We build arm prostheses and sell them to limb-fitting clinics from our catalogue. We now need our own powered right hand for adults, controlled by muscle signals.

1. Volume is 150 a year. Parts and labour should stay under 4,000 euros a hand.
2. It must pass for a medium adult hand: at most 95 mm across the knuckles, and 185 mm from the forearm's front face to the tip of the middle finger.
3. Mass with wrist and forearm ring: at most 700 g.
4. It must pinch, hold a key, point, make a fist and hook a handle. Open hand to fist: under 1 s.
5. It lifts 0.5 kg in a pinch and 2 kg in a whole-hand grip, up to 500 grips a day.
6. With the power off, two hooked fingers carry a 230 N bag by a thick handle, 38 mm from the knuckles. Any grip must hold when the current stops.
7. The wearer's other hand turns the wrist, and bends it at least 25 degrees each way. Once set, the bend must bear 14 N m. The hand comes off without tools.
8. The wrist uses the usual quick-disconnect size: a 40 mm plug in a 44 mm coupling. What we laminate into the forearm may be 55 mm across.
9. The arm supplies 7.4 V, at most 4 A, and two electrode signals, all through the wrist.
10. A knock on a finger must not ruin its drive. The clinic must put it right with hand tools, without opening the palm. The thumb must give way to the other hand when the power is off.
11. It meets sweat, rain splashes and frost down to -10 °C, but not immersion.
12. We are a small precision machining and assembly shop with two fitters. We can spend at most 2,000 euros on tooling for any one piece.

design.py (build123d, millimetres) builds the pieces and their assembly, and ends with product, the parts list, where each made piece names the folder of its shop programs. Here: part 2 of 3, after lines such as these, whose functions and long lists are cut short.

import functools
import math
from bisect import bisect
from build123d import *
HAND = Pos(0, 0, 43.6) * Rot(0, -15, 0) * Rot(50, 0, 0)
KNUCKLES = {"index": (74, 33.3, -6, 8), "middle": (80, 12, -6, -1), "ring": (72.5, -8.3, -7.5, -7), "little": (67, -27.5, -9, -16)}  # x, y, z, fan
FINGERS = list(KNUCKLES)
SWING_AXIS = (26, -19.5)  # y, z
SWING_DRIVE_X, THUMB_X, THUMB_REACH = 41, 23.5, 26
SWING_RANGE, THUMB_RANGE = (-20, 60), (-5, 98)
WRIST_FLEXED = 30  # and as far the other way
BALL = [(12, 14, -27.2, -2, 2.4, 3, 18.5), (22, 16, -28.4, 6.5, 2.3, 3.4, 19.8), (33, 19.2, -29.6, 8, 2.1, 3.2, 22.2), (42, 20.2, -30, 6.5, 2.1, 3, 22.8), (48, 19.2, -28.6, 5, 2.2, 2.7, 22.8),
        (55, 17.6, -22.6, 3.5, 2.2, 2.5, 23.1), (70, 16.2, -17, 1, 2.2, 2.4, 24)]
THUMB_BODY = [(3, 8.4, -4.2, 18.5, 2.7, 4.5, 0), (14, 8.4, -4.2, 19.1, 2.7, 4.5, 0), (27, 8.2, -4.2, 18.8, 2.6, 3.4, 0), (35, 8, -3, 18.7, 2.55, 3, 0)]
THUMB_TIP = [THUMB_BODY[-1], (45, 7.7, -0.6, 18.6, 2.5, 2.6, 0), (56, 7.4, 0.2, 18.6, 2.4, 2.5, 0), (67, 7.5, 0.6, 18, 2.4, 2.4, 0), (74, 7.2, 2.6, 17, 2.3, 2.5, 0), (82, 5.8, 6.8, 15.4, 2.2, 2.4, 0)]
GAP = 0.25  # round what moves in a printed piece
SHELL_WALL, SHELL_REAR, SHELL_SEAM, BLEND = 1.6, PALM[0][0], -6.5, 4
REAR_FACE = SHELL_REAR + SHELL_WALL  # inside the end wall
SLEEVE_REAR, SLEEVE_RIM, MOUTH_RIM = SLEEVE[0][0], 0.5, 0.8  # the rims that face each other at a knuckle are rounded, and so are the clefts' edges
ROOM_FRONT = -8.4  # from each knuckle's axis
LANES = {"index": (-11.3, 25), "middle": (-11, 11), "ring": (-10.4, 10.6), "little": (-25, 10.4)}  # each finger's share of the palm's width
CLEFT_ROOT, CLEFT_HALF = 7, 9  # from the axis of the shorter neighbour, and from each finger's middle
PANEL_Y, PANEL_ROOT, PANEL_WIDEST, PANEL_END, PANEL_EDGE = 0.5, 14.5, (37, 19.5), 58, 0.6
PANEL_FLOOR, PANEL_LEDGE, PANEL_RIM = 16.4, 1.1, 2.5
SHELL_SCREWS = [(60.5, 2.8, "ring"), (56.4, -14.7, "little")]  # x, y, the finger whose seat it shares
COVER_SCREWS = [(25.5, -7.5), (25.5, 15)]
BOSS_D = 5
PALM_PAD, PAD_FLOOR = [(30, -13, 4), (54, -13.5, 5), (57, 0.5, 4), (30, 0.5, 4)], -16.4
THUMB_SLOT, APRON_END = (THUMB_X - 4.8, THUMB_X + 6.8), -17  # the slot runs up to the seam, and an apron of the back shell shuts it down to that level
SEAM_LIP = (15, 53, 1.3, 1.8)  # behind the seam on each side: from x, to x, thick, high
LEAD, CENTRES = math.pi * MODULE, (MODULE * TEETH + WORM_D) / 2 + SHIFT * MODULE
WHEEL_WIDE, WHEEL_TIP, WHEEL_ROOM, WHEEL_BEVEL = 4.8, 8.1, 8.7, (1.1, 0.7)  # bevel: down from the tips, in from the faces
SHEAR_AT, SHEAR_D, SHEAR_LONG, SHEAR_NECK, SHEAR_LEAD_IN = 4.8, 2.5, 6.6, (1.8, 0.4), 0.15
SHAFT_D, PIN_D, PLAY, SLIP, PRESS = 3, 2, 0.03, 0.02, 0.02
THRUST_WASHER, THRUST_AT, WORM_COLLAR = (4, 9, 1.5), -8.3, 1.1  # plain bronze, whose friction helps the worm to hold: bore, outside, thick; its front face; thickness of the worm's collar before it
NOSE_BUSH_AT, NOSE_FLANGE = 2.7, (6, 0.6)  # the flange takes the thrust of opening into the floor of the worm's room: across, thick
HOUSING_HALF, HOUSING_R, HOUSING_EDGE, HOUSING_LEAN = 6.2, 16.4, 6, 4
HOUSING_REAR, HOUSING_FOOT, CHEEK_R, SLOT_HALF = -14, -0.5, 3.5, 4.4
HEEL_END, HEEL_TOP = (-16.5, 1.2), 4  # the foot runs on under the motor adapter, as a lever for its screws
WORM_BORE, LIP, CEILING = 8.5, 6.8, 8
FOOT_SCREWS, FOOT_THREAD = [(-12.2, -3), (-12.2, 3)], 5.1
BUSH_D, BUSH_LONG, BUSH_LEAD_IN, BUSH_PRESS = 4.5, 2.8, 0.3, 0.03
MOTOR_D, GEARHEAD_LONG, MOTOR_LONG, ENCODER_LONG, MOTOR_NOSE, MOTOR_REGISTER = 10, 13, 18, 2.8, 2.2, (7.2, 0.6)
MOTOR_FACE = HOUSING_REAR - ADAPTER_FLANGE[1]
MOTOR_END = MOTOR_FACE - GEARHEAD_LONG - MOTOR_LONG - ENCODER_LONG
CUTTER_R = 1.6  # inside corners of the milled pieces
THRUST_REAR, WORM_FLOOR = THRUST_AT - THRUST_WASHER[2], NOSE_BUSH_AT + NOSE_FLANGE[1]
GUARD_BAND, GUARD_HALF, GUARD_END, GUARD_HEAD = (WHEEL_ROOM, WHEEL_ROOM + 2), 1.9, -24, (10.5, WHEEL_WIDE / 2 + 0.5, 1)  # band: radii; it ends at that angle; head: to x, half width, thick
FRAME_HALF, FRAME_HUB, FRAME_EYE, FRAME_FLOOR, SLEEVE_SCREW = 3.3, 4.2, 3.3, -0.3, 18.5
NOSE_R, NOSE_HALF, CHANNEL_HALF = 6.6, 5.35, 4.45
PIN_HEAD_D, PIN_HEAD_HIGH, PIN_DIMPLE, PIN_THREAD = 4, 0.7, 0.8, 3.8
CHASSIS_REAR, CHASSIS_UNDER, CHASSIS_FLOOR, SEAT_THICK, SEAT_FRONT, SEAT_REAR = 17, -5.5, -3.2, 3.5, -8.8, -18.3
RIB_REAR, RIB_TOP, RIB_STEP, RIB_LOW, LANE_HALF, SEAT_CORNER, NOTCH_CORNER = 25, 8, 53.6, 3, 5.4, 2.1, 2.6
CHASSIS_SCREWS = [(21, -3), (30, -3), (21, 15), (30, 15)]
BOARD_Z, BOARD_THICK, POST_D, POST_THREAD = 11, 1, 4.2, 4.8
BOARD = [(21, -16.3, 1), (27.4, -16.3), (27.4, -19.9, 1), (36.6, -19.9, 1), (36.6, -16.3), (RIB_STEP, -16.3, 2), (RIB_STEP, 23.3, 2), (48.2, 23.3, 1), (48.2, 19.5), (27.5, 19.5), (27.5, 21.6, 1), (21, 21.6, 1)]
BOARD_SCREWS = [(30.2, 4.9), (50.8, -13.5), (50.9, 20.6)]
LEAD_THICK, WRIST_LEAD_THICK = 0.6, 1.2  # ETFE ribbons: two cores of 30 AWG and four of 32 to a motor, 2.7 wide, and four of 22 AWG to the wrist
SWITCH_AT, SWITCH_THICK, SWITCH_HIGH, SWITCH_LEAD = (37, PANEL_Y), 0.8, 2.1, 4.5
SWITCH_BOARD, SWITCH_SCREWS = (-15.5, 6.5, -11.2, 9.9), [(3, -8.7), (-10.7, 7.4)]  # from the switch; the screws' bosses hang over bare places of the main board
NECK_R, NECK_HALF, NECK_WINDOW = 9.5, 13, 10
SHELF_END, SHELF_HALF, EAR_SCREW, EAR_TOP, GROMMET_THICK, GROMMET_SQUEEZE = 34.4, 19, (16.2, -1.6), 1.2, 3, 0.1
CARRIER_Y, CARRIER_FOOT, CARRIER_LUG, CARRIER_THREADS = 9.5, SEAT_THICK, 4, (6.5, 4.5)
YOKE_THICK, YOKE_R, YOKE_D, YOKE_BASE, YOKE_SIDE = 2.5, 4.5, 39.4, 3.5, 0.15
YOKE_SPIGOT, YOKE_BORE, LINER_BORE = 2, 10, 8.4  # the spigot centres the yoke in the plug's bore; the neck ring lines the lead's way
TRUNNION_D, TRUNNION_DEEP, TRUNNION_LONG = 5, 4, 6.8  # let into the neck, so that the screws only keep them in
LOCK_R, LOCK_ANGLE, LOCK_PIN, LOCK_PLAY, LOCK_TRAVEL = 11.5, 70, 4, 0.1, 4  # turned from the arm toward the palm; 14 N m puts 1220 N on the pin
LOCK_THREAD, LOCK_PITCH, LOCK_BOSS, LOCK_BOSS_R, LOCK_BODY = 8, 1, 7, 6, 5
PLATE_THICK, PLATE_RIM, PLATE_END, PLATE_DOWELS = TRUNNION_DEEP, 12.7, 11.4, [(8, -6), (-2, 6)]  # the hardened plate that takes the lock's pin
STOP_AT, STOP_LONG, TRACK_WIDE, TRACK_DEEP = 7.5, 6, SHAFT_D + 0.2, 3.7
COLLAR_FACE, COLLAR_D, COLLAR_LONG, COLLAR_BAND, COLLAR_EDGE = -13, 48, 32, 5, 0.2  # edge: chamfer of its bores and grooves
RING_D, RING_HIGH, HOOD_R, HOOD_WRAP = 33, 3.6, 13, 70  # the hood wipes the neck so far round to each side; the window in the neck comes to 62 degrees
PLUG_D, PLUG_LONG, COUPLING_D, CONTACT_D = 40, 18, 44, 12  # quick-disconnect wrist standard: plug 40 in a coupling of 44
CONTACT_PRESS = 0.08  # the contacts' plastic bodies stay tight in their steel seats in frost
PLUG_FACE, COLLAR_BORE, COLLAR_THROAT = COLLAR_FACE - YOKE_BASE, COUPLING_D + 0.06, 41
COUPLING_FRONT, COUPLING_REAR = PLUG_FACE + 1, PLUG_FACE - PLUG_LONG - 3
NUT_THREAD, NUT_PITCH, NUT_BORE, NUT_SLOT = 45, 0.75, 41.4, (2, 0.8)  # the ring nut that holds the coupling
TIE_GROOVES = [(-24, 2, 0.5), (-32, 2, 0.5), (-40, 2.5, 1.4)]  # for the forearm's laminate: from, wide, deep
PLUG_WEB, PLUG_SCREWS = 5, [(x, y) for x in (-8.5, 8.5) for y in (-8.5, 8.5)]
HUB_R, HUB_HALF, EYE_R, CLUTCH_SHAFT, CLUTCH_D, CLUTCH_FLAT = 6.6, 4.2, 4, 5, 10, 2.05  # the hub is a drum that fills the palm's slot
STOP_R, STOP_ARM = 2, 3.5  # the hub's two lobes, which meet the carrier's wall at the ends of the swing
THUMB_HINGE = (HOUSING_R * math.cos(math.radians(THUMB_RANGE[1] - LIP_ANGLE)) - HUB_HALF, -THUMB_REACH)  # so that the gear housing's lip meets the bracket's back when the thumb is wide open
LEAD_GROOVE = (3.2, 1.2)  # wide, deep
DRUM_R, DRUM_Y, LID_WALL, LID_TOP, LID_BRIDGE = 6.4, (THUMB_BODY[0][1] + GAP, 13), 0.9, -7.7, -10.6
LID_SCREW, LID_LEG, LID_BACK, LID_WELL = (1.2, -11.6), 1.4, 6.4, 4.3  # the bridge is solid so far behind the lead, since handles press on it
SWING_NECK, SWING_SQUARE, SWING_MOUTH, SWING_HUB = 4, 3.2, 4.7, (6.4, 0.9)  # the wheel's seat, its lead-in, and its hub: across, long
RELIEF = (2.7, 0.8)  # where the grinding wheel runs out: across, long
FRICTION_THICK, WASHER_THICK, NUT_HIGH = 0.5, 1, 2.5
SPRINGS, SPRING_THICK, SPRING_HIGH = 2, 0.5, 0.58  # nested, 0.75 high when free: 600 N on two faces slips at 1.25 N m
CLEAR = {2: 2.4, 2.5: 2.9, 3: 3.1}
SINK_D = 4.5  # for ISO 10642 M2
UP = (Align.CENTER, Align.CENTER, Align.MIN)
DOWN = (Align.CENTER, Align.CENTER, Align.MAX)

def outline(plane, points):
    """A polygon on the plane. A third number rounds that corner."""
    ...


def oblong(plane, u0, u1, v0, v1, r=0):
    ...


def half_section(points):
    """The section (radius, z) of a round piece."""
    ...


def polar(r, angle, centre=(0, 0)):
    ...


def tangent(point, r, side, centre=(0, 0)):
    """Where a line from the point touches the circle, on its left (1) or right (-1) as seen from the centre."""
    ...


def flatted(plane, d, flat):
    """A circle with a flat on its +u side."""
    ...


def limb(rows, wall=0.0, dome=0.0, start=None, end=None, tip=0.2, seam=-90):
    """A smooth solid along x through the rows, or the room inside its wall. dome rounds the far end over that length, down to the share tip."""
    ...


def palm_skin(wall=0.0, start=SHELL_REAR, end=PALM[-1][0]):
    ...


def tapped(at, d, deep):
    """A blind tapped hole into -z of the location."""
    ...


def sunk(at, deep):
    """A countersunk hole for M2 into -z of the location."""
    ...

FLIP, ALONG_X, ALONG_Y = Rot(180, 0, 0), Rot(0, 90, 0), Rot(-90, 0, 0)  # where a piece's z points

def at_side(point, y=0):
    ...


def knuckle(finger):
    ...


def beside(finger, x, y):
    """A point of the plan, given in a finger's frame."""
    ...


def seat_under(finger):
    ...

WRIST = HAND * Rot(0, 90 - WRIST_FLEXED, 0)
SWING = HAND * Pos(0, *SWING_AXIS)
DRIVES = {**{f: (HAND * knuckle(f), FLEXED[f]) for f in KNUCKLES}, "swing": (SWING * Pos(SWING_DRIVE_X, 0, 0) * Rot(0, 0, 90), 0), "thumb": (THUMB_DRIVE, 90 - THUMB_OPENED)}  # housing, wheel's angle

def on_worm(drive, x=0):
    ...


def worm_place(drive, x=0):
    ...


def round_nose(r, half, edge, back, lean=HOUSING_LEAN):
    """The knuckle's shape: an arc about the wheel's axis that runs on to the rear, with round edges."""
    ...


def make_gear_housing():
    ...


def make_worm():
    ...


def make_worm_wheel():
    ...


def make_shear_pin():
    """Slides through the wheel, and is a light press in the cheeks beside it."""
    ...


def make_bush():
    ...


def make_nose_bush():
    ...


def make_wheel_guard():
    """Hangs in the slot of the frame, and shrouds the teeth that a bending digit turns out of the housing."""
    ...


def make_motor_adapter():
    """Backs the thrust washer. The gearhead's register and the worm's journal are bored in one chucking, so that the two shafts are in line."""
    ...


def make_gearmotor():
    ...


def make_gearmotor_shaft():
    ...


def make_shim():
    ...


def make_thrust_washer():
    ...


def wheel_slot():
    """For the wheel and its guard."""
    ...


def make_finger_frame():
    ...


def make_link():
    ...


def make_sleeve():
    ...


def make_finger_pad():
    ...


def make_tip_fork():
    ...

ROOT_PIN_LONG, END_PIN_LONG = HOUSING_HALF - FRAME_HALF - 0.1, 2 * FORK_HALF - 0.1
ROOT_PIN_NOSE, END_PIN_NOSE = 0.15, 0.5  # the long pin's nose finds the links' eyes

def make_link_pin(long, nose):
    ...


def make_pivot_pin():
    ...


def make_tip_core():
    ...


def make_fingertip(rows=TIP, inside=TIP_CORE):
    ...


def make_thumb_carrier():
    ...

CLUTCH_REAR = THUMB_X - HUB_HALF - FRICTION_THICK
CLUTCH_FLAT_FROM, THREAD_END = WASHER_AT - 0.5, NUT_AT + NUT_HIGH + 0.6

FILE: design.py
SQUARE_FROM = SWING_DRIVE_X - WHEEL_WIDE / 2 + (SWING_MOUTH - SWING_NECK) / 2  # the shoulder bears inside the wheel's lead-in, and keeps its throat under the worm
SQUARE_TO = SWING_DRIVE_X + WHEEL_WIDE / 2 + SWING_HUB[1] - 0.2


def swing_shaft_profile():
    """Radius and x in the hand. It runs in the carrier's bush and in the front bush of its gear housing."""
    r, neck, rear, end = SHAFT_D / 2, SWING_NECK / 2, CHASSIS_REAR - BUSH_LONG, SWING_DRIVE_X + HOUSING_HALF
    return [(r - 0.3, rear), (r, rear + 0.3), (r, CHASSIS_REAR + 0.1), (CLUTCH_D / 2, CHASSIS_REAR + 0.1), (CLUTCH_D / 2, CLUTCH_REAR), (CLUTCH_SHAFT / 2, CLUTCH_REAR), (CLUTCH_SHAFT / 2, THREAD_END),
            (neck, THREAD_END + 0.5), (neck, SQUARE_TO), (r, SQUARE_TO), (r, end - 0.3), (r - 0.3, end)]


def make_swing_shaft():
    profile = swing_shaft_profile()
    with BuildPart() as shaft:
        revolve(half_section([(0, profile[0][1]), *profile, (0, profile[-1][1])]), Axis.Z)
        with Locations((0, CLUTCH_FLAT, CLUTCH_FLAT_FROM)):
            Box(10, 5, 30, align=(Align.CENTER, Align.MIN, Align.MIN), mode=Mode.SUBTRACT)
        with Locations((0, 0, SQUARE_FROM)), PolarLocations(SWING_SQUARE / 2, 4):
            Box(2, SWING_NECK, 10, align=(Align.MIN, Align.CENTER, Align.MIN), mode=Mode.SUBTRACT)
        revolve(oblong(Plane.XZ, RELIEF[0] / 2, SHAFT_D, SQUARE_TO, SQUARE_TO + RELIEF[1]), Axis.Z, mode=Mode.SUBTRACT)
    return shaft.part


def stop_lobes():
    """Each lies against the carrier's wall at one end of the swing."""
    reach = SWING_AXIS[0] - SHELF_HALF - STOP_R
    lean = math.degrees(math.atan2(STOP_ARM, reach))
    return [polar(math.hypot(reach, STOP_ARM), 180 - end + side * lean) for end, side in zip(SWING_RANGE, (1, -1))]


BRACKET_END = -THUMB_REACH - 3.8


def make_thumb_bracket():
    x, z = THUMB_HINGE
    with BuildPart() as bracket:
        with BuildSketch(Plane.YZ) as front:
            Circle(HUB_R)
            with Locations(stop_lobes()):
                Circle(STOP_R)
            Rectangle(2 * FRAME_HALF, -BRACKET_END, align=(Align.CENTER, Align.MAX))
            fillet([v for v in front.vertices() if v.Y > z and (abs(math.hypot(v.X, v.Y) - HUB_R) < 0.01 and abs(v.Y) > 0.01 or abs(abs(v.X) - FRAME_HALF) < 0.01)], CUTTER_R)
        extrude(amount=HUB_HALF, both=True)
        extrude(Pos(0, 0, z) * ALONG_X * wheel_slot(), HUB_HALF, both=True, mode=Mode.SUBTRACT)
        extrude(outline(Plane.XZ, [(-HUB_HALF, 10), (-HUB_HALF, BRACKET_END, EYE_R), (HUB_HALF, BRACKET_END, EYE_R), (HUB_HALF, 10)]), 10, both=True, mode=Mode.INTERSECT)
        with Locations(ALONG_X):
            Hole((CLUTCH_SHAFT + PLAY) / 2)
        with Locations(Pos(x, 0, z) * ALONG_Y):
            Hole((SHAFT_D + SLIP) / 2)
        with Locations(Pos(x, 0, z + SHEAR_AT) * ALONG_Y):
            Hole((SHEAR_D - PRESS) / 2)
        with Locations(at_side(LID_SCREW) * ALONG_Y):
            Hole(1)
    return bracket.part


def make_thumb_lead_cover():
    """A channel on the bracket's face, a slit across to the side, and the drum. The lead is laid in before it goes on."""
    (wide, deep), (x, z), (y0, y1), wall = LEAD_GROOVE, THUMB_HINGE, DRUM_Y, LID_WALL
    face, low, side = Plane.YZ.offset(HUB_HALF), z + GUARD_BAND[1] + GAP, FRAME_HALF
    bridge = [(side, LID_BRIDGE), (side, z + DRUM_R + 0.6), (y0, z + DRUM_R + 0.6), (y0, z), (y1, z), (y1, z + 10, 3), (side + 2, LID_BRIDGE, 2)]
    way = [(-wide / 2, LID_TOP), (-wide / 2, low + wall, 3), (side, low + wall), (side, z), (y1 - wall, z), (y1 - wall, z + 9.5, 2), (side + 1.7, LID_BRIDGE - wall, 1), (wide / 2, LID_BRIDGE - wall, 1), (wide / 2, LID_TOP)]
    with BuildPart() as cover:
        with Locations(at_side(THUMB_HINGE, y0) * ALONG_Y):
            Cylinder(DRUM_R, y1 - y0, align=UP)
        fillet(cover.edges().filter_by(GeomType.CIRCLE).sort_by(Axis.Y)[-1], wall)
        extrude(oblong(face, -side, side + LID_LEG, low, LID_TOP), deep + wall)
        extrude(outline(face.offset(-LID_BACK), bridge), LID_BACK + deep + wall, dir=(1, 0, 0))
        extrude(oblong(Plane.XZ.offset(-side), HUB_HALF - LID_BACK, HUB_HALF, LID_SCREW[1] - 2.4, LID_SCREW[1] + 2.4), -LID_LEG)
        with Locations(at_side(THUMB_HINGE, y0) * ALONG_Y):
            Cylinder(DRUM_R - wall, y1 - y0 - wall, align=UP, mode=Mode.SUBTRACT)
        extrude(outline(Plane.XZ, [(-HUB_HALF, -9.3), (HUB_HALF, z + 1.5), (-HUB_HALF, z + 1.5)]), HOUSING_HALF + GAP, both=True, mode=Mode.SUBTRACT)  # for the cheek of the open thumb's gear housing
        extrude(outline(face, way), deep, dir=(1, 0, 0), mode=Mode.SUBTRACT)
        with Locations(at_side(LID_SCREW, side + LID_LEG) * ALONG_Y):
            Hole(CLEAR[2] / 2, LID_LEG)
            Cylinder(LID_WELL / 2, y1, align=UP, mode=Mode.SUBTRACT)
    return cover.part


def make_friction_washer():
    with BuildPart() as washer:
        Cylinder(CLUTCH_D / 2, FRICTION_THICK, align=UP)
        Hole(CLUTCH_SHAFT / 2 + 0.1)
    return washer.part


def make_pressure_washer():
    with BuildPart() as washer:
        Cylinder(CLUTCH_D / 2, WASHER_THICK, align=UP)
        extrude(flatted(Plane.XY, CLUTCH_SHAFT + 0.2, CLUTCH_FLAT + 0.1), WASHER_THICK, both=True, mode=Mode.SUBTRACT)
    return washer.part


def make_disc_spring():
    """DIN 2093 A 10, as the nut has pressed it."""
    with BuildPart() as spring:
        revolve(half_section([(5, 0), (5, SPRING_THICK), (2.6, SPRING_HIGH), (2.6, SPRING_HIGH - SPRING_THICK)]), Axis.Z)
    return spring.part


THUMB_SKIN, THUMB_DOME = 1.1, 6.5  # of rubber over the thumb's end
THUMB_RIBS = (52, 3, 10)  # middle, pitch, count; the end is smooth
# The bone carries the pinch from the body into the gear housing's foot, past the motor
BONE_UNDER, BONE_TOP, BONE_FOOT, BONE_HALF, BONE_END = HOUSING_FOOT - SEAT_THICK, 4.2, (-SEAT_FRONT, 20, 6), 3.5, 42  # foot: from, to, half width
BONE_RAMP, BONE_TIP = (17.8, 24), 1.8  # the ramp behind the foot, and the underside at the far end
LEAD_TURN = 55  # the lead turns back behind the motor


def thumb_end():
    return limb(THUMB_TIP, THUMB_SKIN, dome=THUMB_DOME)


def make_thumb_bone():
    rear, foot, half = BONE_FOOT
    with BuildPart() as bone:
        side = [(rear, BONE_UNDER), (foot, BONE_UNDER), (BONE_END, BONE_TIP, 1), (BONE_END, BONE_TOP, 1), (BONE_RAMP[1], BONE_TOP, 4), (BONE_RAMP[0], HOUSING_FOOT, 3.2), (rear, HOUSING_FOOT)]
        extrude(outline(Plane.XZ, side), half, both=True)
        for s in (-1, 1):
            extrude(oblong(Plane.XZ.offset(s * BONE_HALF), foot, BONE_END + 1, -6, 6), s * half, mode=Mode.SUBTRACT)
        add([sunk(Pos(-x, y, BONE_UNDER) * FLIP, SEAT_THICK) for x, y in FOOT_SCREWS], mode=Mode.SUBTRACT)
    return bone.part


def make_thumb_body():
    """Slides over the thumb's drive and is bonded on the bone: x runs to the tip. Two round ears cover the hinge, and one is the floor of the lead's drum."""
    fit, rear, foot, wide = 0.1, THUMB_BODY[0][0], BONE_FOOT[1], LEAD_GROOVE[0]
    half, roof = HOUSING_HALF + fit, (HOUSING_R - HOUSING_REAR * math.sin(math.radians(HOUSING_LEAN))) / math.cos(math.radians(HOUSING_LEAN)) + fit
    with BuildPart() as body:
        add(limb(THUMB_BODY))
        add(thumb_end())
        with Locations([Rot(90 * side, 0, 0) * Pos(0, 0, half) for side in (-1, 1)]):
            Cylinder(DRUM_R, THUMB_BODY[0][1] - half, align=UP)
        extrude(outline(Plane.YZ.offset(rear), [(-half, -6), (half, -6), (half, roof, HOUSING_EDGE), (-half, roof, HOUSING_EDGE)]), -MOTOR_FACE + 0.3 - rear, mode=Mode.SUBTRACT)
        with Locations(Pos(rear, 0, CENTRES) * ALONG_X):
            Cylinder(MOTOR_D / 2 + 0.5, -MOTOR_END + 1 - rear, align=UP, mode=Mode.SUBTRACT)
        extrude(oblong(Plane.XZ, rear, foot + 0.3, -6, BONE_TOP + fit), half, both=True, mode=Mode.SUBTRACT)
        mouth = foot + 9
        under = lambda x: BONE_UNDER + (BONE_TIP - BONE_UNDER) * (x - foot) / (BONE_END - foot) - fit
        seat = [(rear, -6), (mouth, -6), (mouth, under(mouth)), (BONE_END + 0.3, under(BONE_END + 0.3)), (BONE_END + 0.3, BONE_TOP + fit), (rear, BONE_TOP + fit)]
        extrude(outline(Plane.XZ, seat), BONE_HALF + fit, both=True, mode=Mode.SUBTRACT)
        extrude(outline(Plane.XZ, [(rear, 3.7), (LEAD_TURN + 1, 3.7, 3.5), (LEAD_TURN + 1, 13.2, 3.5), (rear, 13.2)]), wide / 2, both=True, mode=Mode.SUBTRACT)
        extrude(oblong(Plane.XZ.offset(half), 0, foot - 2, 0.2, 0.2 + wide), 0.8, mode=Mode.SUBTRACT)  # the lead runs along the housing's side,
        extrude(outline(Plane.XY.offset(0.2), [(rear, 0), (rear, -half), (foot - 4, -half), (foot - 4, -half - 0.8), (foot - 2, -half - 0.8), (foot + 14, -wide / 2), (foot + 14, 0)]), LIP, dir=(0, 0, 1), mode=Mode.SUBTRACT)  # and turns in under the motor
        with Locations(ALONG_Y):
            Hole(2.8)
        extrude(oblong(Plane.XZ, -SHEAR_D / 2 - GAP, SHEAR_D / 2 + GAP, -DRUM_R, 0), 10, both=True, mode=Mode.SUBTRACT)  # lets the lead into the ear's eye, and shows the shut thumb's shear pin
    return body.part


def thumb_skin():
    middle, pitch, count = THUMB_RIBS
    with BuildPart() as grooves:
        with Locations((middle, 0, 2)), GridLocations(pitch, 0, count, 1):
            Box(1.2, 20, 16)
        add(limb(THUMB_TIP, 0.45, dome=THUMB_DOME, seam=90), mode=Mode.SUBTRACT)
    with BuildPart() as skin:
        add(limb(THUMB_TIP, dome=THUMB_DOME, seam=90))
        add(grooves.part, mode=Mode.SUBTRACT)
    return skin.part


def make_thumb_tip():
    skin = thumb_skin()
    with BuildPart() as tip:
        add(skin)
        add(thumb_end(), mode=Mode.SUBTRACT)
    return tip.part


BOOT_TILT = Rot(0, -5, 0)  # in its mould, so that the halves shut on a slope


def boot_skin():
    return BOOT_TILT * round_nose(HOUSING_R + 1.7, THUMB_BODY[0][1] - 0.1, HOUSING_EDGE + 0.8, -THUMB_BODY[0][0] - 1)


def boot_parting():
    """What lies behind and under the boot's rim. It leaves the body's ears and the housing's lip free."""
    rear, far = -THUMB_BODY[0][0], 40
    return BOOT_TILT * outline(Plane.XZ, [(-far, 20), (rear, 20), (rear, DRUM_R + GAP), (10, DRUM_R + GAP, 4), (15.5, 11.5), (far, 11.5), (far, -far), (-far, -far)])


def boot_room():
    return BOOT_TILT * round_nose(HOUSING_R + 0.05, HOUSING_HALF + 0.05, HOUSING_EDGE, -THUMB_BODY[0][0] - 2)


def make_thumb_boot():
    """A rubber hood over the nose of the thumb's gear housing."""
    skin, room = boot_skin(), boot_room()
    with BuildPart() as boot:
        add(skin)
        add(room, mode=Mode.SUBTRACT)
        extrude(boot_parting(), 10, both=True, mode=Mode.SUBTRACT)
    return boot.part

# ---------------------------------------------------------------- chassis and boards


def chassis_plan():
    edge = HOUSING_HALF - 0.3
    plan = [(CHASSIS_REAR, 1 - NECK_HALF), (*beside("little", -42, -1), 3), (*beside("little", -21, -3), 3), beside("little", HEEL_END[0], -edge)]
    fingers = FINGERS[::-1]
    for finger, neighbour in zip(fingers, [*fingers[1:], None]):
        plan += [beside(finger, SEAT_FRONT, -edge), beside(finger, SEAT_FRONT, edge)]
        if neighbour:  # the web between two seats ends a little behind the shorter one
            (x, _, _), (_, longer, side) = sorted((beside(f, SEAT_FRONT, side * edge)[0], f, side) for f, side in ((finger, 1), (neighbour, -1)))
            plan.append((*beside(longer, x - 0.5 - KNUCKLES[longer][0], side * edge), NOTCH_CORNER))
    return [*plan, beside("index", HEEL_END[0], edge), (*beside("index", -25, 1.5), 3), (*beside("index", -40, -3), 3), (CHASSIS_REAR, 22.5)]


def chassis_top_cuts():
    """Flat pockets, each open upward from its floor: the steps of the ribs, then each motor's lane and each gear housing's seat."""
    cuts = [oblong(Plane.XY.offset(RIB_LOW), RIB_STEP, 80, -40, 45), oblong(Plane.XY.offset(CHASSIS_FLOOR), 10, RIB_REAR, -25, 30)]
    for finger, (x, _, z, _) in KNUCKLES.items():
        plane = Plane(knuckle(finger))
        lane = {"index": (-LANE_HALF, 15), "little": (-15, LANE_HALF)}.get(finger, (-LANE_HALF, LANE_HALF))
        seat = [v + math.copysign(HOUSING_HALF + 0.05 - LANE_HALF, v) for v in lane]
        cuts += [oblong(plane.offset(CHASSIS_FLOOR - z), RIB_REAR - 8 - x, -2, *lane), oblong(plane.offset(HOUSING_FOOT), SEAT_REAR, -2, *seat, SEAT_CORNER)]
    return cuts


def chassis_under_cuts():
    """The underside steps up with the seats, lies flat on the platform, and bridges the swing drive."""
    beam = SWING_DRIVE_X + HOUSING_HALF + 0.6
    steps = [oblong(Plane(knuckle(ulnar)).offset(seat_under(finger) - KNUCKLES[ulnar][2]), -45, 15, 11.8, 75) for finger, ulnar in (("ring", "little"), ("middle", "ring"))]
    return [*steps, oblong(Plane.XY.offset(CHASSIS_UNDER), 10, beam, -40, 45), oblong(Plane.XY.offset(SWING_AXIS[1] + CENTRES + 6.6), SHELF_END, beam, -40, 45)]


def make_chassis():
    bottom = seat_under("little")
    with BuildPart() as chassis:
        extrude(outline(Plane.XY.offset(bottom), chassis_plan()), RIB_TOP - bottom)
        for cuts, amount in ((chassis_top_cuts(), 20), (chassis_under_cuts(), -20)):
            for cut in cuts:
                extrude(cut, amount, mode=Mode.SUBTRACT)
        with Locations([(*p, RIB_TOP) for p in BOARD_SCREWS]):
            Cylinder(POST_D / 2, BOARD_Z - RIB_TOP, align=UP)
        add([tapped(Pos(*p, BOARD_Z), 2, POST_THREAD) for p in BOARD_SCREWS], mode=Mode.SUBTRACT)
        add([sunk(knuckle(f) * Pos(x, y, HOUSING_FOOT - SEAT_THICK) * FLIP, SEAT_THICK) for f in KNUCKLES for x, y in FOOT_SCREWS], mode=Mode.SUBTRACT)
        with Locations(CHASSIS_SCREWS):
            Hole(CLEAR[2.5] / 2)
        with Locations([p[:2] for p in SHELL_SCREWS]):
            Hole(CLEAR[2] / 2)
    return chassis.part


def make_main_board():
    with BuildPart() as board:
        extrude(outline(Plane.XY, BOARD), BOARD_THICK)
        with Locations(BOARD_SCREWS):
            Hole(1.1)
    return board.part


def make_switch_board():
    with BuildPart() as board:
        extrude(oblong(Plane.XY, *SWITCH_BOARD, 1), SWITCH_THICK)
        with Locations(SWITCH_SCREWS):
            Hole(1)
    return board.part


# ---------------------------------------------------------------- covers


def panel_plan(z, grow=0.0):
    """Square toward the wrist, an ellipse toward the fingers."""
    x, long, wide = PANEL_WIDEST[0], PANEL_END - PANEL_WIDEST[0] + grow, PANEL_WIDEST[1] + grow
    corner = (SHELL_REAR - 1 - x, PANEL_ROOT + grow)
    u, v = tangent((corner[0] / long, corner[1] / wide), 1, -1)
    angle = math.degrees(math.atan2(v, u))
    flanks = Wire.make_polygon([(u * long, v * wide), corner, (corner[0], -corner[1]), (u * long, -v * wide)], close=False)
    return Pos(x, PANEL_Y, z) * Face(Wire([Edge.make_ellipse(long, wide, start_angle=-angle, end_angle=angle), *flanks.edges()]))


@functools.cache
def palm_room():
    return palm_skin(SHELL_WALL, REAR_FACE, 74)


@functools.cache
def palm_shell():
    """The whole skin of the palm, hollowed for what it holds: back shell and palm cover are cut from it."""
    front, pin_way, reach = SLEEVE_REAR - GAP, SHEAR_D / 2 + GAP - SHEAR_AT, FRAME_HALF + SHEAR_LONG + 1.6
    across = lambda finger, y: Plane(knuckle(finger) * Plane.XZ.offset(-y).location)
    with BuildPart() as room:
        add(palm_room())
        add(limb(BALL, SHELL_WALL, dome=12, start=REAR_FACE, seam=100))
        for finger, (y0, y1) in LANES.items():
            extrude(oblong(across(finger, y1), ROOM_FRONT, 40, -30, 30), y1 - y0, mode=Mode.SUBTRACT)
            extrude(oblong(Plane(knuckle(finger)).offset(HOUSING_FOOT - SEAT_THICK), HEEL_END[0] + 0.6, 0, -HOUSING_HALF, HOUSING_HALF + 0.3, 3.2), -20, mode=Mode.SUBTRACT)  # the foot screws' wells end on the chassis
            extrude(oblong(across(finger, reach + 1), -SHEAR_D - 1, 15, -20, pin_way + 0.8), 2 * (reach + 1), mode=Mode.SUBTRACT)
        extrude(oblong(Plane.XY.offset(PANEL_FLOOR - PANEL_LEDGE), 0, PANEL_END + 1.3, -40, 40), 10, mode=Mode.SUBTRACT)
        with Locations((*SWITCH_AT, PANEL_FLOOR - 3.4)), Locations(SWITCH_SCREWS):
            Cylinder(1.9, 5, align=UP, mode=Mode.SUBTRACT)
        for x, y, finger in SHELL_SCREWS:
            with Locations((x, y, RIB_LOW)):
                Cylinder(BOSS_D / 2, 20, align=UP, mode=Mode.SUBTRACT)
            with Locations((x, y, seat_under(finger))):
                Cylinder(BOSS_D / 2 + 0.6, 20, align=DOWN, mode=Mode.SUBTRACT)
        with Locations([(*p, z) for p, z in zip(COVER_SCREWS, COVER_SEATS)]):
            Cylinder(BOSS_D / 2 + 0.6, 20, align=DOWN, mode=Mode.SUBTRACT)
        extrude(outline(Plane.XY.offset(PAD_FLOOR + 1.4), [(28, -15.5), (60, -15.5), (60, 3), (28, 3)]), -5, mode=Mode.SUBTRACT)
    with BuildPart() as mouths:
        for finger, (y0, y1) in LANES.items():
            extrude(outline(across(finger, y1), [(front, 30), (front, 1), (4, -7), (-6.6, -8.6), (-6.6, -30), (50, -30), (50, 30)]), y1 - y0)
            extrude(oblong(across(finger, y1 + 4), 15.5, 50, -30, 30), y1 - y0 + 8)
        for ulnar, radial in zip(FINGERS[:0:-1], FINGERS[-2::-1]):  # the cleft between two knuckles
            x = min(KNUCKLES[ulnar][0], KNUCKLES[radial][0]) + CLEFT_ROOT
            sides = [[beside(f, ahead - KNUCKLES[f][0] + side * CLEFT_HALF * polar(1, KNUCKLES[f][3])[1], side * CLEFT_HALF) for ahead in (x, 110)] for f, side in ((ulnar, 1), (radial, -1))]
            extrude(outline(Plane.XY, [(*sides[0][0], 1), sides[0][1], sides[1][1], (*sides[1][0], 1)]), 40, both=True)
    with BuildPart() as shell:
        add(palm_skin())
        add(limb(BALL, dome=12, seam=100))
        add(mouths.part, mode=Mode.SUBTRACT)
        fillet([e for e in shell.edges().filter_by(GeomType.BSPLINE) if min(v.X for v in e.vertices()) > BALL[-1][0] and e.center().Z > SHELL_SEAM / 2], MOUTH_RIM)
        add(room.part, mode=Mode.SUBTRACT)
        half = HOUSING_HALF + GAP
        with BuildPart(mode=Mode.PRIVATE) as socket:  # round each gear housing
            add(round_nose(HOUSING_R + GAP, half, HOUSING_EDGE + 0.2, HOUSING_REAR - 0.3))
            extrude(outline(Plane.XZ, [(-20, -4.25), (SEAT_FRONT + GAP, -4.25), (-4, -3.75), (20, -3.75), (20, -20), (-20, -20)]), 10, both=True, mode=Mode.SUBTRACT)
            extrude(oblong(Plane.XZ, HEEL_END[0] - 0.3, 0, HOUSING_FOOT - SEAT_THICK, HEEL_TOP), half, both=True)
            extrude(outline(Plane.XZ, [(-WHEEL_ROOM, 0), (-WHEEL_ROOM, -3), (-5.4, -4.4), (-5.4, -20), (15, -20), (15, 0)]), FRAME_HALF + GAP, both=True)
            extrude(oblong(Plane.XZ, -SHEAR_D, 15, -20, pin_way), reach, both=True)  # the shear pin's way out
            extrude(oblong(Plane.XZ, -1, 15, -20, 0), CHANNEL_HALF + 0.1, both=True)  # for the links
        add([knuckle(f) * socket.part for f in KNUCKLES], mode=Mode.SUBTRACT)
        extrude(oblong(Plane.YZ, -NECK_HALF - 0.2, NECK_HALF + 0.2, -NECK_R - 0.2, NECK_R + 0.2), REAR_FACE + 0.5, mode=Mode.SUBTRACT)
    return shell.part


COVER_SEATS = [-NECK_R, SWING_AXIS[1] + HOUSING_FOOT - CARRIER_FOOT]  # under the platform and under the thumb carrier
COVER_FLOOR = 1.5  # under the heads of its screws


def seam_lip(side, way):
    """Keeps splashes out of the seam: it grows from one cover's wall on that side, and stands up (1) or down (-1) inside the other's."""
    x0, x1, thick, high = SEAM_LIP
    rim, stations = SHELL_SEAM - way * 0.1, [x0 + (x1 - x0) * k / 12 for k in range(13)]
    wall = lambda x, z: sorted(side * p.Y for p, _ in palm_shell().find_intersection_points(Axis((x, 0, z), (0, 1, 0))))[-2]
    near, far = [wall(x, rim) for x in stations], [wall(x, rim + way * high) for x in stations]
    line = lambda reach: Edge.make_spline([Vector(x, side * y, rim) for x, y in zip(stations, reach)])
    face, back, root = (line(reach) for reach in (*([min(pair) - off for pair in zip(near, far)] for off in (GAP, GAP + thick)), [y + 0.5 for y in near]))
    band = lambda a, b: Face(Wire([a, Edge.make_line(a @ 1, b @ 1), b, Edge.make_line(b @ 0, a @ 0)]))
    with BuildPart(mode=Mode.PRIVATE) as lip:
        extrude(band(back, root), 1.2, dir=(0, 0, -way))
        extrude(band(back, face), high, dir=(0, 0, way))
    return lip.part


def knuckle_cheeks(more):
    """Beside each knuckle the back shell comes down past the seam."""
    return [oblong(Plane(knuckle(f)).offset(CENTRES), 0.1 - SHEAR_D - more, 30, y0 - more, y1 + more) for f, (y0, y1) in LANES.items()]


def make_back_shell():
    lip, rim, (x0, x1) = seam_lip(1, -1), SHELL_SEAM + 0.1, THUMB_SLOT
    with BuildPart() as below:
        with Locations((50, 0, rim)):
            Box(120, 120, 40, align=DOWN)
        extrude(oblong(Plane.XY.offset(rim), x0 + 0.2, x1 - 0.2, SWING_AXIS[0], 50), APRON_END - rim, mode=Mode.SUBTRACT)
        extrude(knuckle_cheeks(0), -30, mode=Mode.SUBTRACT)
    with BuildPart() as shell:
        add(palm_shell())
        add(below.part, mode=Mode.SUBTRACT)
        add(lip)
        extrude(panel_plan(PANEL_FLOOR, 0.25), 10, dir=(0, 0, 1), mode=Mode.SUBTRACT)
        extrude(oblong(Plane.XY.offset(PANEL_FLOOR), SWITCH_AT[0] + 2, PANEL_END - 8, SWITCH_AT[1] - 4, SWITCH_AT[1] + 4, 1), -2, mode=Mode.SUBTRACT)  # for the switch's lead and its plug
        with Locations((*SWITCH_AT, PANEL_FLOOR)), Locations(SWITCH_SCREWS):
            Hole(0.65, 3.6)
        for x, y, _ in SHELL_SCREWS:
            with Locations((x, y, RIB_LOW)):
                Cylinder(1.5, 6.6, align=UP, mode=Mode.SUBTRACT)  # heat-set insert M2
        with Locations([Pos(REAR_FACE, s * EAR_SCREW[0], EAR_SCREW[1]) * ALONG_X for s in (-1, 1)]):
            Cylinder(CLEAR[2.5] / 2, 2 * SHELL_WALL + 1, mode=Mode.SUBTRACT)
    return shell.part


def panel_skin():
    with BuildPart() as skin:
        extrude(panel_plan(PANEL_FLOOR), 10, dir=(0, 0, 1))
        add(Pos(0, 0, 0.3) * palm_skin(), mode=Mode.INTERSECT)
        fillet([e for e in skin.edges() if min(v.Z for v in e.vertices()) > PANEL_FLOOR + 0.1 and e.center().X > SHELL_REAR + 0.5], PANEL_EDGE)
    return skin.part


def panel_hollow():
    with BuildPart() as hollow:
        extrude(panel_plan(PANEL_FLOOR - 1, -PANEL_RIM), 10, dir=(0, 0, 1))
        add(palm_skin(1.2, SHELL_REAR + PANEL_RIM, 60), mode=Mode.INTERSECT)
        with Locations((*SWITCH_AT, PANEL_FLOOR + SWITCH_THICK + SWITCH_HIGH + 0.15)):
            Cylinder(1.5, 5, align=UP, mode=Mode.SUBTRACT)  # the pip that presses the switch
    return hollow.part


def make_oval_panel():
    """A rubber key: its dome gives under a finger."""
    skin, hollow = panel_skin(), panel_hollow()
    with BuildPart() as panel:
        add(skin)
        add(hollow, mode=Mode.SUBTRACT)
    return panel.part


def make_palm_cover():
    lip = seam_lip(-1, 1)
    with BuildPart() as cover:
        add(palm_shell())
        with Locations((50, 0, SHELL_SEAM - 0.1)):
            Box(120, 120, 40, align=UP, mode=Mode.SUBTRACT)
        extrude(knuckle_cheeks(0.2), -30, mode=Mode.SUBTRACT)
        add(lip)
        extrude(outline(Plane.XY.offset(PAD_FLOOR), PALM_PAD), -5, mode=Mode.SUBTRACT)
        fan = [polar(7.5, SWING_RANGE[0] - 138), polar(16, SWING_RANGE[0] - 104), polar(22, -70), (22, -10), (22, SHELL_SEAM - SWING_AXIS[1]), (0, SHELL_SEAM - SWING_AXIS[1]), (0, 0)]
        extrude(outline(Plane.YZ.offset(THUMB_SLOT[0]), [(SWING_AXIS[0] + y, SWING_AXIS[1] + z) for y, z in fan]), THUMB_SLOT[1] - THUMB_SLOT[0], mode=Mode.SUBTRACT)
        for finger in KNUCKLES:  # room for the chassis' seats
            extrude(oblong(Plane(knuckle(finger)).offset(HOUSING_FOOT - SEAT_THICK), SEAT_REAR, SEAT_FRONT + GAP, -HOUSING_HALF, HOUSING_HALF), 10, mode=Mode.SUBTRACT)
            with Locations([knuckle(finger) * Pos(*p, HOUSING_FOOT) for p in FOOT_SCREWS]):
                Cylinder(SINK_D / 2 + 0.1, 25, align=DOWN, mode=Mode.SUBTRACT)  # a finger is changed with the cover on
        for x, y, z in COVER_SCREW_SEATS:
            with Locations((x, y, z - COVER_FLOOR)):
                Cylinder(2.15, 15, align=DOWN, mode=Mode.SUBTRACT)
                Cylinder(CLEAR[2] / 2, 2 * COVER_FLOOR, mode=Mode.SUBTRACT)
    return cover.part


COVER_SCREW_SEATS = [(x, y, seat_under(f)) for x, y, f in SHELL_SCREWS] + [(*p, z) for p, z in zip(COVER_SCREWS, COVER_SEATS)]


def make_palm_pad():
    """Ribbed, and bonded in the palm cover."""
    with BuildPart() as pad:
        extrude(outline(Plane.XY, PALM_PAD), -2.2)
        fillet(pad.edges().group_by(Axis.Z)[0], 1)
        with Locations((43, -6, -2.3)), GridLocations(3.2, 0, 7, 1):
            Cylinder(0.7, 30, rotation=(90, 0, 0), mode=Mode.SUBTRACT)
    return pad.part


# ---------------------------------------------------------------- wrist


LOCK_AT = polar(LOCK_R, LOCK_ANGLE - 90)  # in the yoke: x, z


def lock_holes():
    return [polar(LOCK_R, LOCK_ANGLE - 180 + a) for a in (-WRIST_FLEXED, 0, WRIST_FLEXED)]


def neck_window(plane, more=0.0):
    """The wrist lead's way."""
    half = NECK_WINDOW / 2 + more
    return oblong(plane, -half, half, -half, half, 3.2 + more)


def stop_track():
    """Open to the rim, so that the neck drops over the stop pin."""
    with BuildSketch(Plane.XZ.offset(NECK_HALF), mode=Mode.PRIVATE) as track:
        Polygon(*(polar(r, 180 + side * WRIST_FLEXED) for r, side in ((STOP_AT, -1), (2 * STOP_AT, -1), (2 * STOP_AT, 1), (STOP_AT, 1))), align=None)
        offset(amount=TRACK_WIDE / 2)
    return track.sketch.face()


def make_neck_grommet():
    """Slit to its side, so that it slips over the flat lead; the window squeezes it shut."""
    with BuildPart() as grommet:
        extrude(neck_window(Plane.XY, GROMMET_SQUEEZE), GROMMET_THICK)
        extrude(oblong(Plane.XY, -2.6, NECK_WINDOW, -WRIST_LEAD_THICK / 2, WRIST_LEAD_THICK / 2), GROMMET_THICK, mode=Mode.SUBTRACT)
    return grommet.part


def plate_outline():
    """The neck's side, with a lobe toward the palm."""
    first, last = (LOCK_ANGLE - 180 + side * (WRIST_FLEXED + 20) for side in (-1, 1))
    root = polar(NECK_R, first - 16)
    with BuildSketch(mode=Mode.PRIVATE) as side:
        with BuildLine():
            Polyline(polar(PLATE_RIM, last), (PLATE_END, -NECK_R), (PLATE_END, NECK_R), (0, NECK_R))
            RadiusArc((0, NECK_R), root, -NECK_R)
            Line(root, polar(PLATE_RIM, first))
            RadiusArc(polar(PLATE_RIM, first), polar(PLATE_RIM, last), -PLATE_RIM)
        make_face()
        fillet(side.vertices().sort_by_distance(root)[0], 2.1)
    return side.sketch.face()


def make_lock_plate():
    """Dowelled to the neck's thumb side; the lock's pin drops into one of three notches."""
    side = plate_outline()
    with BuildPart() as plate:
        extrude(side, PLATE_THICK, dir=(0, 0, 1))
        Hole(TRUNNION_D / 2)
        with Locations(PLATE_DOWELS):
            Hole((SHAFT_D + PLAY) / 2)
        with Locations(lock_holes()):
            Hole((LOCK_PIN + LOCK_PLAY) / 2)
    return plate.part


def plate_seat():
    return oblong(Plane.XZ.offset(PLATE_THICK - NECK_HALF), -2 * NECK_R, PLATE_END + 0.2, -2 * NECK_R, 2 * NECK_R)


def make_wrist_platform():
    """The black neck, with a shelf for the chassis and the thumb carrier."""
    y, z = EAR_SCREW
    with BuildPart() as platform:
        with BuildSketch(Plane.XZ):
            Circle(NECK_R)
            Rectangle(REAR_FACE, 2 * NECK_R, align=(Align.MIN, Align.CENTER))
        extrude(amount=NECK_HALF, both=True)
        extrude(oblong(Plane.XZ, REAR_FACE, CHASSIS_REAR, -NECK_R, EAR_TOP), SHELF_HALF, both=True)  # ears for the back shell
        extrude(oblong(Plane.XZ, REAR_FACE, SHELF_END, -NECK_R, CHASSIS_UNDER), SHELF_HALF, both=True)
        extrude(neck_window(Plane.YZ), CHASSIS_REAR, both=True, mode=Mode.SUBTRACT)
        extrude(plate_seat(), -PLATE_THICK, mode=Mode.SUBTRACT)
        with Locations([at_side(p, NECK_HALF - PLATE_THICK) * ALONG_Y for p in PLATE_DOWELS]):
            Hole((SHAFT_D - PRESS) / 2, PLATE_THICK + 0.3)
        for side in (-1, 1):
            with Locations(Pos(0, side * NECK_HALF, 0) * Rot(-90 * side, 0, 0)):
                CounterBoreHole(1.5, TRUNNION_D / 2, TRUNNION_DEEP, NECK_HALF)
            with Locations(Pos(CHASSIS_REAR, side * y, z) * ALONG_X):
                Hole(1.25, 4)
        extrude(stop_track(), TRACK_DEEP, dir=(0, 1, 0), mode=Mode.SUBTRACT)
        with Locations(CHASSIS_SCREWS[:2]):
            Hole(1.25)
        with Locations(CHASSIS_SCREWS[2:]):
            Hole(CLEAR[2.5] / 2)
        with Locations(COVER_SCREWS[0]):
            Hole(1)
    return platform.part


YOKE_INSIDE, TRUNNION_FACE = NECK_HALF + YOKE_SIDE, NECK_HALF - TRUNNION_DEEP + TRUNNION_LONG
YOKE_FEET = (-5, 8)  # of a cheek, toward the back and toward the palm


YOKE_EAVES, SCREW_WELL = COLLAR_FACE + 0.5, 7  # under the lock's boss, where it overhangs the ring nut; in the thick cheek


def cheek_outline(side, more=0.0):
    """From the back knee over the round top, and on the thumb's side over the lock's boss: x, z, and the radius of an arc that ends there."""
    r, boss, knee = YOKE_R + more, LOCK_BOSS_R + more, COLLAR_FACE + RING_HIGH
    back, palm = (YOKE_FEET[0] - more, knee), (YOKE_FEET[1] + more if side < 0 else LOCK_AT[0] + boss, knee)
    slope = LOCK_ANGLE - 90 + math.degrees(math.acos((YOKE_R - LOCK_BOSS_R) / LOCK_R))
    top = [(*tangent(palm, r, 1), r)] if side < 0 else [(*polar(r, slope), r), polar(boss, slope, LOCK_AT), (*polar(boss, 0, LOCK_AT), boss)]
    return [back, tangent(back, r, -1), *top, palm]


def make_wrist_yoke():
    with BuildPart() as yoke:
        for side, thick, foot in ((-1, YOKE_THICK, COLLAR_FACE), (1, LOCK_BOSS, YOKE_EAVES)):
            top = cheek_outline(side)
            with BuildSketch(Plane.XZ.offset(-side * YOKE_INSIDE)):
                with BuildLine():
                    for a, b in zip(top, top[1:]):
                        RadiusArc(a[:2], b[:2], b[2]) if len(b) > 2 else Line(a[:2], b)
                    Polyline(top[-1], (top[-1][0], foot), (top[0][0], foot), top[0])
                make_face()
            extrude(amount=thick, dir=(0, side, 0))
        with BuildSketch(Plane.XY.offset(COLLAR_FACE)):
            add(oblong(Plane.XY, YOKE_FEET[0], YOKE_D, YOKE_INSIDE, YOKE_D))
            Circle(YOKE_D / 2, mode=Mode.INTERSECT)
        extrude(amount=YOKE_EAVES - COLLAR_FACE)
        with Locations((0, 0, COLLAR_FACE)):
            Cylinder(YOKE_D / 2, YOKE_BASE, align=DOWN)
        with Locations((0, 0, PLUG_FACE)):
            Cylinder((CONTACT_D - PLAY) / 2, YOKE_SPIGOT, align=DOWN)
        chamfer(yoke.edges().filter_by(GeomType.CIRCLE).sort_by(Axis.Z)[0], 0.4)
        with Locations((0, 0, COLLAR_FACE)):
            Hole(YOKE_BORE / 2, YOKE_BASE + YOKE_SPIGOT)
        with Locations([(*p, COLLAR_FACE) for p in PLUG_SCREWS]):
            Hole(1.25, YOKE_BASE)
        with Locations(ALONG_Y):
            Hole(TRUNNION_D / 2)
        for side, at, y, d in ((1, (0, 0), YOKE_INSIDE + YOKE_THICK, SCREW_WELL), (1, LOCK_AT, YOKE_INSIDE, LOCK_THREAD), (-1, (0, -STOP_AT), YOKE_INSIDE, SHAFT_D - PRESS)):
            with Locations(at_side(at, side * y) * Rot(-90 * side, 0, 0)):
                Cylinder(d / 2, LOCK_BOSS, align=UP, mode=Mode.SUBTRACT)
    return yoke.part


def make_trunnion():
    with BuildPart() as trunnion:
        Cylinder((TRUNNION_D - PLAY) / 2, TRUNNION_LONG, align=UP)
        chamfer(trunnion.edges().filter_by(GeomType.CIRCLE).sort_by(Axis.Z)[-1], 0.3)
        Hole(CLEAR[3] / 2)
    return trunnion.part


def make_neck_ring():
    """A rubber ring with a hood, whose lips lie on the neck and keep the lead's window shut wherever the wrist is set."""
    top, lips, bore = COLLAR_FACE + RING_HIGH, -polar(NECK_R, HOOD_WRAP)[0], CONTACT_D / 2
    with BuildPart() as ring:
        revolve(half_section([(YOKE_BORE / 2, COLLAR_FACE), (RING_D / 2, COLLAR_FACE), (RING_D / 2, top, 1.5), (HOOD_R + 1, top, 0.5), (HOOD_R, lips, 2), (bore, lips), (bore, COLLAR_FACE + 2),
                              (LINER_BORE / 2, COLLAR_FACE + 0.5, 1), (LINER_BORE / 2, PLUG_FACE), (YOKE_BORE / 2, PLUG_FACE)]), Axis.Z)
        with Locations(ALONG_Y):
            Cylinder(NECK_R, RING_D + 2, mode=Mode.SUBTRACT)
        extrude(oblong(Plane.XY, YOKE_FEET[0] - 0.2, YOKE_FEET[1] + 0.2, 0.2 - YOKE_INSIDE, -RING_D), -20, mode=Mode.SUBTRACT)
        extrude(oblong(Plane.XY, YOKE_FEET[0] - 0.2, RING_D, NECK_HALF - PLATE_THICK - 0.2, RING_D), -20, mode=Mode.SUBTRACT)  # for the thick cheek and the lock plate
    return ring.part


def collar_profile():
    r, rear = COLLAR_D / 2, COLLAR_FACE - COLLAR_LONG
    band = COLLAR_FACE - COLLAR_BAND
    return [(r - 1, COLLAR_FACE), (r, COLLAR_FACE - 1), (r, band), (r - 0.6, band), (r - 0.6, rear + 0.4), (r - 1, rear)]


def make_collar():
    """Laminated into the forearm, which keys into its grooves and the knurl between them. The coupling goes in and comes out at the front."""
    rear, throat, bore, thread = COLLAR_FACE - COLLAR_LONG, COLLAR_THROAT / 2, COLLAR_BORE / 2, NUT_THREAD / 2
    r, run_out, edge = collar_profile()[3][0], COUPLING_FRONT - 1.5 * NUT_PITCH, COLLAR_EDGE
    with BuildPart() as collar:
        revolve(half_section([(thread + edge, COLLAR_FACE), *collar_profile(), (throat + edge, rear), (throat, rear + edge), (throat, COUPLING_REAR - edge), (throat + edge, COUPLING_REAR), (bore, COUPLING_REAR),
                              (bore, run_out - edge), (bore + edge, run_out), (thread, run_out), (thread, COLLAR_FACE - edge)]), Axis.Z)
        for z, wide, deep in TIE_GROOVES:
            revolve(half_section([(r - deep, z - wide), (r - edge, z - wide), (r + 1, z - wide - edge - 1), (r + 1, z + edge + 1), (r - edge, z), (r - deep, z)]), Axis.Z, mode=Mode.SUBTRACT)
    return collar.part


def make_ring_nut():
    """Clamps the coupling on the collar's shoulder."""
    with BuildPart() as nut:
        revolve(oblong(Plane.XZ, NUT_BORE / 2, NUT_THREAD / 2, COUPLING_FRONT, COLLAR_FACE), Axis.Z)
        with Locations((0, 0, COLLAR_FACE)):
            Box(2 * NUT_THREAD, *NUT_SLOT, align=DOWN, mode=Mode.SUBTRACT)  # for the key
    return nut.part


BALL_RING = (PLUG_FACE - 9, 2.4)  # level and size of the plug's lock balls


def make_wrist_plug():
    r, (level, d) = PLUG_D / 2, BALL_RING
    with BuildPart() as plug:
        revolve(half_section([(CONTACT_D / 2, PLUG_FACE), (r - 2.2, PLUG_FACE), (r - 2.2, PLUG_FACE - 3), (r, PLUG_FACE - 3), (r, PLUG_FACE - PLUG_LONG + 1), (r - 1, PLUG_FACE - PLUG_LONG), (r - 3, PLUG_FACE - PLUG_LONG),
                              (r - 3, PLUG_FACE - PLUG_WEB), (CONTACT_D / 2 + 2, PLUG_FACE - PLUG_WEB), (CONTACT_D / 2 + 2, PLUG_FACE - 12), (CONTACT_D / 2, PLUG_FACE - 12)]), Axis.Z)
        with Locations((0, 0, level)), PolarLocations(r - d / 2 + 0.6, 18, 10):
            Sphere(d / 2, rotation=(0, 90, 0))
        with Locations(PLUG_SCREWS):
            Hole(CLEAR[2.5] / 2, 60)
    return plug.part


def make_wrist_coupling():
    r, bore, (level, d) = COUPLING_D / 2, PLUG_D / 2 + 0.04, BALL_RING
    floor = PLUG_FACE - PLUG_LONG
    with BuildPart() as coupling:
        revolve(half_section([(bore, COUPLING_FRONT), (r, COUPLING_FRONT), (r, COUPLING_REAR), (CONTACT_D / 2, COUPLING_REAR), (CONTACT_D / 2, floor), (bore, floor), (bore, level - d / 2), (bore + 0.62, level - 0.5), (bore + 0.62, level + 0.5),
                              (bore, level + d / 2)]), Axis.Z)
    return coupling.part


CONTACT_TOP = PLUG_FACE - YOKE_SPIGOT - 0.5


def make_contact_socket():
    with BuildPart() as socket:
        revolve(oblong(Plane.XZ, 0, (CONTACT_D + CONTACT_PRESS) / 2, PLUG_FACE - PLUG_LONG + 0.5, CONTACT_TOP), Axis.Z)
        with Locations((0, 0, CONTACT_TOP)):
            Box(3, 7.5, 2, align=UP)  # the wrist lead's keyed plug in its socket
        with Locations((0, 0, PLUG_FACE - 12)):
            Cylinder(CONTACT_D / 2 + 1, 1.5, align=DOWN)
        with Locations((0, 0, PLUG_FACE - 5)):
            Cylinder(3.02 + CONTACT_PRESS / 2, PLUG_LONG, align=DOWN, mode=Mode.SUBTRACT)  # the press closes this bore
    return socket.part


def make_contact_pin():
    floor = PLUG_FACE - PLUG_LONG
    with BuildPart() as pin:
        with Locations((0, 0, floor)):
            Cylinder((CONTACT_D + CONTACT_PRESS) / 2, 8, align=DOWN)
            Cylinder(3, PLUG_LONG - 5.5, align=UP)
        with Locations((0, 0, floor - 3)):
            Cylinder(CONTACT_D / 2 + 2, 1.5, align=DOWN)
    return pin.part


def make_lock_body():
    with BuildPart() as body:
        Cylinder(LOCK_THREAD / 2, LOCK_BOSS, align=DOWN)
        with BuildSketch():
            RegularPolygon(5, 6, major_radius=False)
        extrude(amount=LOCK_BODY)
        Hole(LOCK_PIN / 2 + PLAY / 2, 20)
    return body.part


def make_lock_pin():
    with BuildPart() as pin:
        with Locations((0, 0, LOCK_BODY)):
            Cylinder(LOCK_PIN / 2, LOCK_BODY + LOCK_BOSS + LOCK_TRAVEL - 0.1, align=DOWN)
            Cylinder(6, 5, align=UP)
        fillet(pin.edges().filter_by(GeomType.CIRCLE).sort_by(Axis.Z)[-1], 1.2)
    return pin.part


# ---------------------------------------------------------------- standard parts


def make_screw(d, long, head_d, head_high, socket):
    with BuildPart() as screw:
        Cylinder(head_d / 2, head_high, align=UP)
        fillet(screw.edges().filter_by(GeomType.CIRCLE).sort_by(Axis.Z)[-1], 0.7 * head_high if head_high < d else 0.2)
        Cylinder(d / 2, long, align=DOWN)
        with BuildSketch(Plane.XY.offset(head_high)):
            RegularPolygon(socket / 2, 6, major_radius=False)
        extrude(amount=-0.6 * d, mode=Mode.SUBTRACT)
    return screw.part

def make_sunk_screw(long):
    with BuildPart() as screw:
        revolve(half_section([(0, 0), (2.24, 0), (1, -1.24), (1, -long), (0, -long)]), Axis.Z)
        with BuildSketch():
            RegularPolygon(0.65, 6, major_radius=False)
        extrude(amount=-1, mode=Mode.SUBTRACT)
    return screw.part


def make_dowel(d, long):
    with BuildPart() as dowel:
        Cylinder(d / 2, long, align=UP)
        chamfer(dowel.edges().filter_by(GeomType.CIRCLE), d / 10)
    return dowel.part


def make_set_screw():
    with BuildPart() as screw:
        Cylinder(1, 3, align=DOWN)
        chamfer(screw.edges().filter_by(GeomType.CIRCLE).sort_by(Axis.Z)[0], 0.5)
        with BuildSketch():
            RegularPolygon(0.45, 6, major_radius=False)
        extrude(amount=-1.2, mode=Mode.SUBTRACT)
    return screw.part


def make_insert():
    with BuildPart() as insert:
        Cylinder(1.5, 3, align=DOWN)
        Hole(1)
    return insert.part


def make_clutch_nut():
    with BuildPart() as nut:
        with BuildSketch():
            RegularPolygon(4, 6, major_radius=False)
        extrude(amount=NUT_HIGH)
        Hole(CLUTCH_SHAFT / 2)
    return nut.part


if __name__ == "__main__":
    housing, worm, wheel, bush, adapter = make_gear_housing(), make_worm(), make_worm_wheel(), make_bush(), make_motor_adapter()
    motor, motor_shaft, nose_bush, shim, guard, plate_dowel = make_gearmotor(), make_gearmotor_shaft(), make_nose_bush(), make_shim(), make_wheel_guard(), make_dowel(SHAFT_D, 2 * PLATE_THICK)
    thrust_washer, shear_pin, set_screw, trunnion = make_thrust_washer(), make_shear_pin(), make_set_screw(), make_trunnion()
    frame, link, sleeve, pad, fork, pivot_pin, core, tip = make_finger_frame(), make_link(), make_sleeve(), make_finger_pad(), make_tip_fork(), make_pivot_pin(), make_tip_core(), make_fingertip()
    knuckle_shaft, root_pin, end_pin = make_dowel(SHAFT_D, 12), make_link_pin(ROOT_PIN_LONG, ROOT_PIN_NOSE), make_link_pin(END_PIN_LONG, END_PIN_NOSE)
    foot_screw, pivot_screw, friction, insert = make_sunk_screw(8), make_screw(1.6, 3, PIN_HEAD_D, PIN_HEAD_HIGH, 1.3), make_friction_washer(), make_insert()
    short_m25, long_m25, plug_screw, wrist_screw = make_screw(2.5, 6, 4.7, 1.4, 1.5), make_screw(2.5, 12, 4.7, 1.4, 1.5), make_screw(2.5, 8, 4.5, 2.5, 2), make_screw(3, 10, 5.7, 1.65, 2)
    short_m2, long_m2, tapping = make_screw(2, 5, 4, 1.6, 1.2), make_screw(2, 20, 3.8, 2, 1.5), make_screw(1.7, 4, 3.2, 1.4, 1)
    SIDES, LONG_FINGERS, PINNED = (-1, 1), FINGERS[:3], [*KNUCKLES, "thumb"]
    BUSHED = [(d, s) for d in DRIVES for s in SIDES if (d, s) != ("swing", 1)]
    CARRIER_BUSH = f"Bush-{len(BUSHED) + 1}"
    OUTWARD = {side: Rot(-90 * side, 0, 0) for side in SIDES}
    SWITCH, LOCK = HAND * Pos(*SWITCH_AT, PANEL_FLOOR), WRIST * at_side(LOCK_AT, YOKE_INSIDE)
    assembly = Compound(children=[
        WRIST * make_collar(),  # Collar-1
        WRIST * make_wrist_coupling(),  # Wrist coupling-1
        WRIST * make_contact_pin(),  # Contact pin-1
        WRIST * make_ring_nut(),  # Ring nut-1
        WRIST * make_wrist_plug(),  # Wrist plug-1
        WRIST * make_contact_socket(),  # Contact socket-1
        WRIST * make_wrist_yoke(),  # Wrist yoke-1
        WRIST * make_neck_ring(),  # Neck ring-1
        *[WRIST * Pos(*p, PLUG_FACE - PLUG_WEB) * FLIP * plug_screw for p in PLUG_SCREWS],  # Plug screw
        LOCK * Pos(0, LOCK_BOSS, 0) * ALONG_Y * make_lock_body(),  # Wrist lock body-1
        LOCK * Pos(0, LOCK_BOSS, 0) * ALONG_Y * make_lock_pin(),  # Wrist lock pin-1
        WRIST * Pos(0, -YOKE_INSIDE - YOKE_THICK, -STOP_AT) * ALONG_Y * make_dowel(SHAFT_D, STOP_LONG),  # Stop pin-1
        HAND * make_wrist_platform(),  # Wrist platform-1
        HAND * Pos(0, NECK_HALF, 0) * OUTWARD[-1] * make_lock_plate(),  # Lock plate-1
        *[HAND * at_side(p, NECK_HALF) * OUTWARD[-1] * plate_dowel for p in PLATE_DOWELS],  # Plate dowel
        *[HAND * OUTWARD[-s] * Pos(0, 0, -TRUNNION_FACE) * trunnion for s in SIDES],  # Wrist trunnion
        *[HAND * OUTWARD[s] * Pos(0, 0, TRUNNION_FACE) * wrist_screw for s in SIDES],  # Wrist screw
        HAND * Plane.YZ.offset(REAR_FACE - GROMMET_THICK).location * make_neck_grommet(),  # Neck grommet-1
        HAND * make_chassis(),  # Chassis-1
        HAND * make_thumb_carrier(),  # Thumb carrier-1
        *[HAND * Pos(*p, CHASSIS_FLOOR) * short_m25 for p in CHASSIS_SCREWS[:2]],  # Chassis screw
        *[HAND * Pos(SHELL_REAR, s * EAR_SCREW[0], EAR_SCREW[1]) * Rot(0, -90, 0) * short_m25 for s in SIDES],  # Chassis screw
        *[HAND * Pos(*p, CHASSIS_FLOOR) * long_m25 for p in CHASSIS_SCREWS[2:]],  # Carrier screw
        *[place * housing for place, _ in DRIVES.values()],  # Gear housing
        *[DRIVES[d][0] * OUTWARD[-s] * Pos(0, 0, -HOUSING_HALF) * bush for d, s in BUSHED],  # Bush
        SWING * Pos(CHASSIS_REAR - BUSH_LONG, 0, 0) * ALONG_X * bush,  # Bush
        *[on_worm(d, NOSE_BUSH_AT) * nose_bush for d in DRIVES],  # Nose bush
        *[DRIVES[d][0] * guard for d in PINNED],  # Wheel guard
        *[worm_place(d) * worm for d in DRIVES],  # Worm
        *[on_worm(d, THRUST_AT) * shim for d in DRIVES],  # Shim
        *[on_worm(d, THRUST_REAR) * thrust_washer for d in DRIVES],  # Thrust washer
        *[on_worm(d, MOTOR_FACE) * adapter for d in DRIVES],  # Motor adapter
        *[on_worm(d, MOTOR_FACE) * motor for d in DRIVES],  # Gearmotor
        *[worm_place(d, MOTOR_FACE) * motor_shaft for d in DRIVES],  # Gearmotor shaft
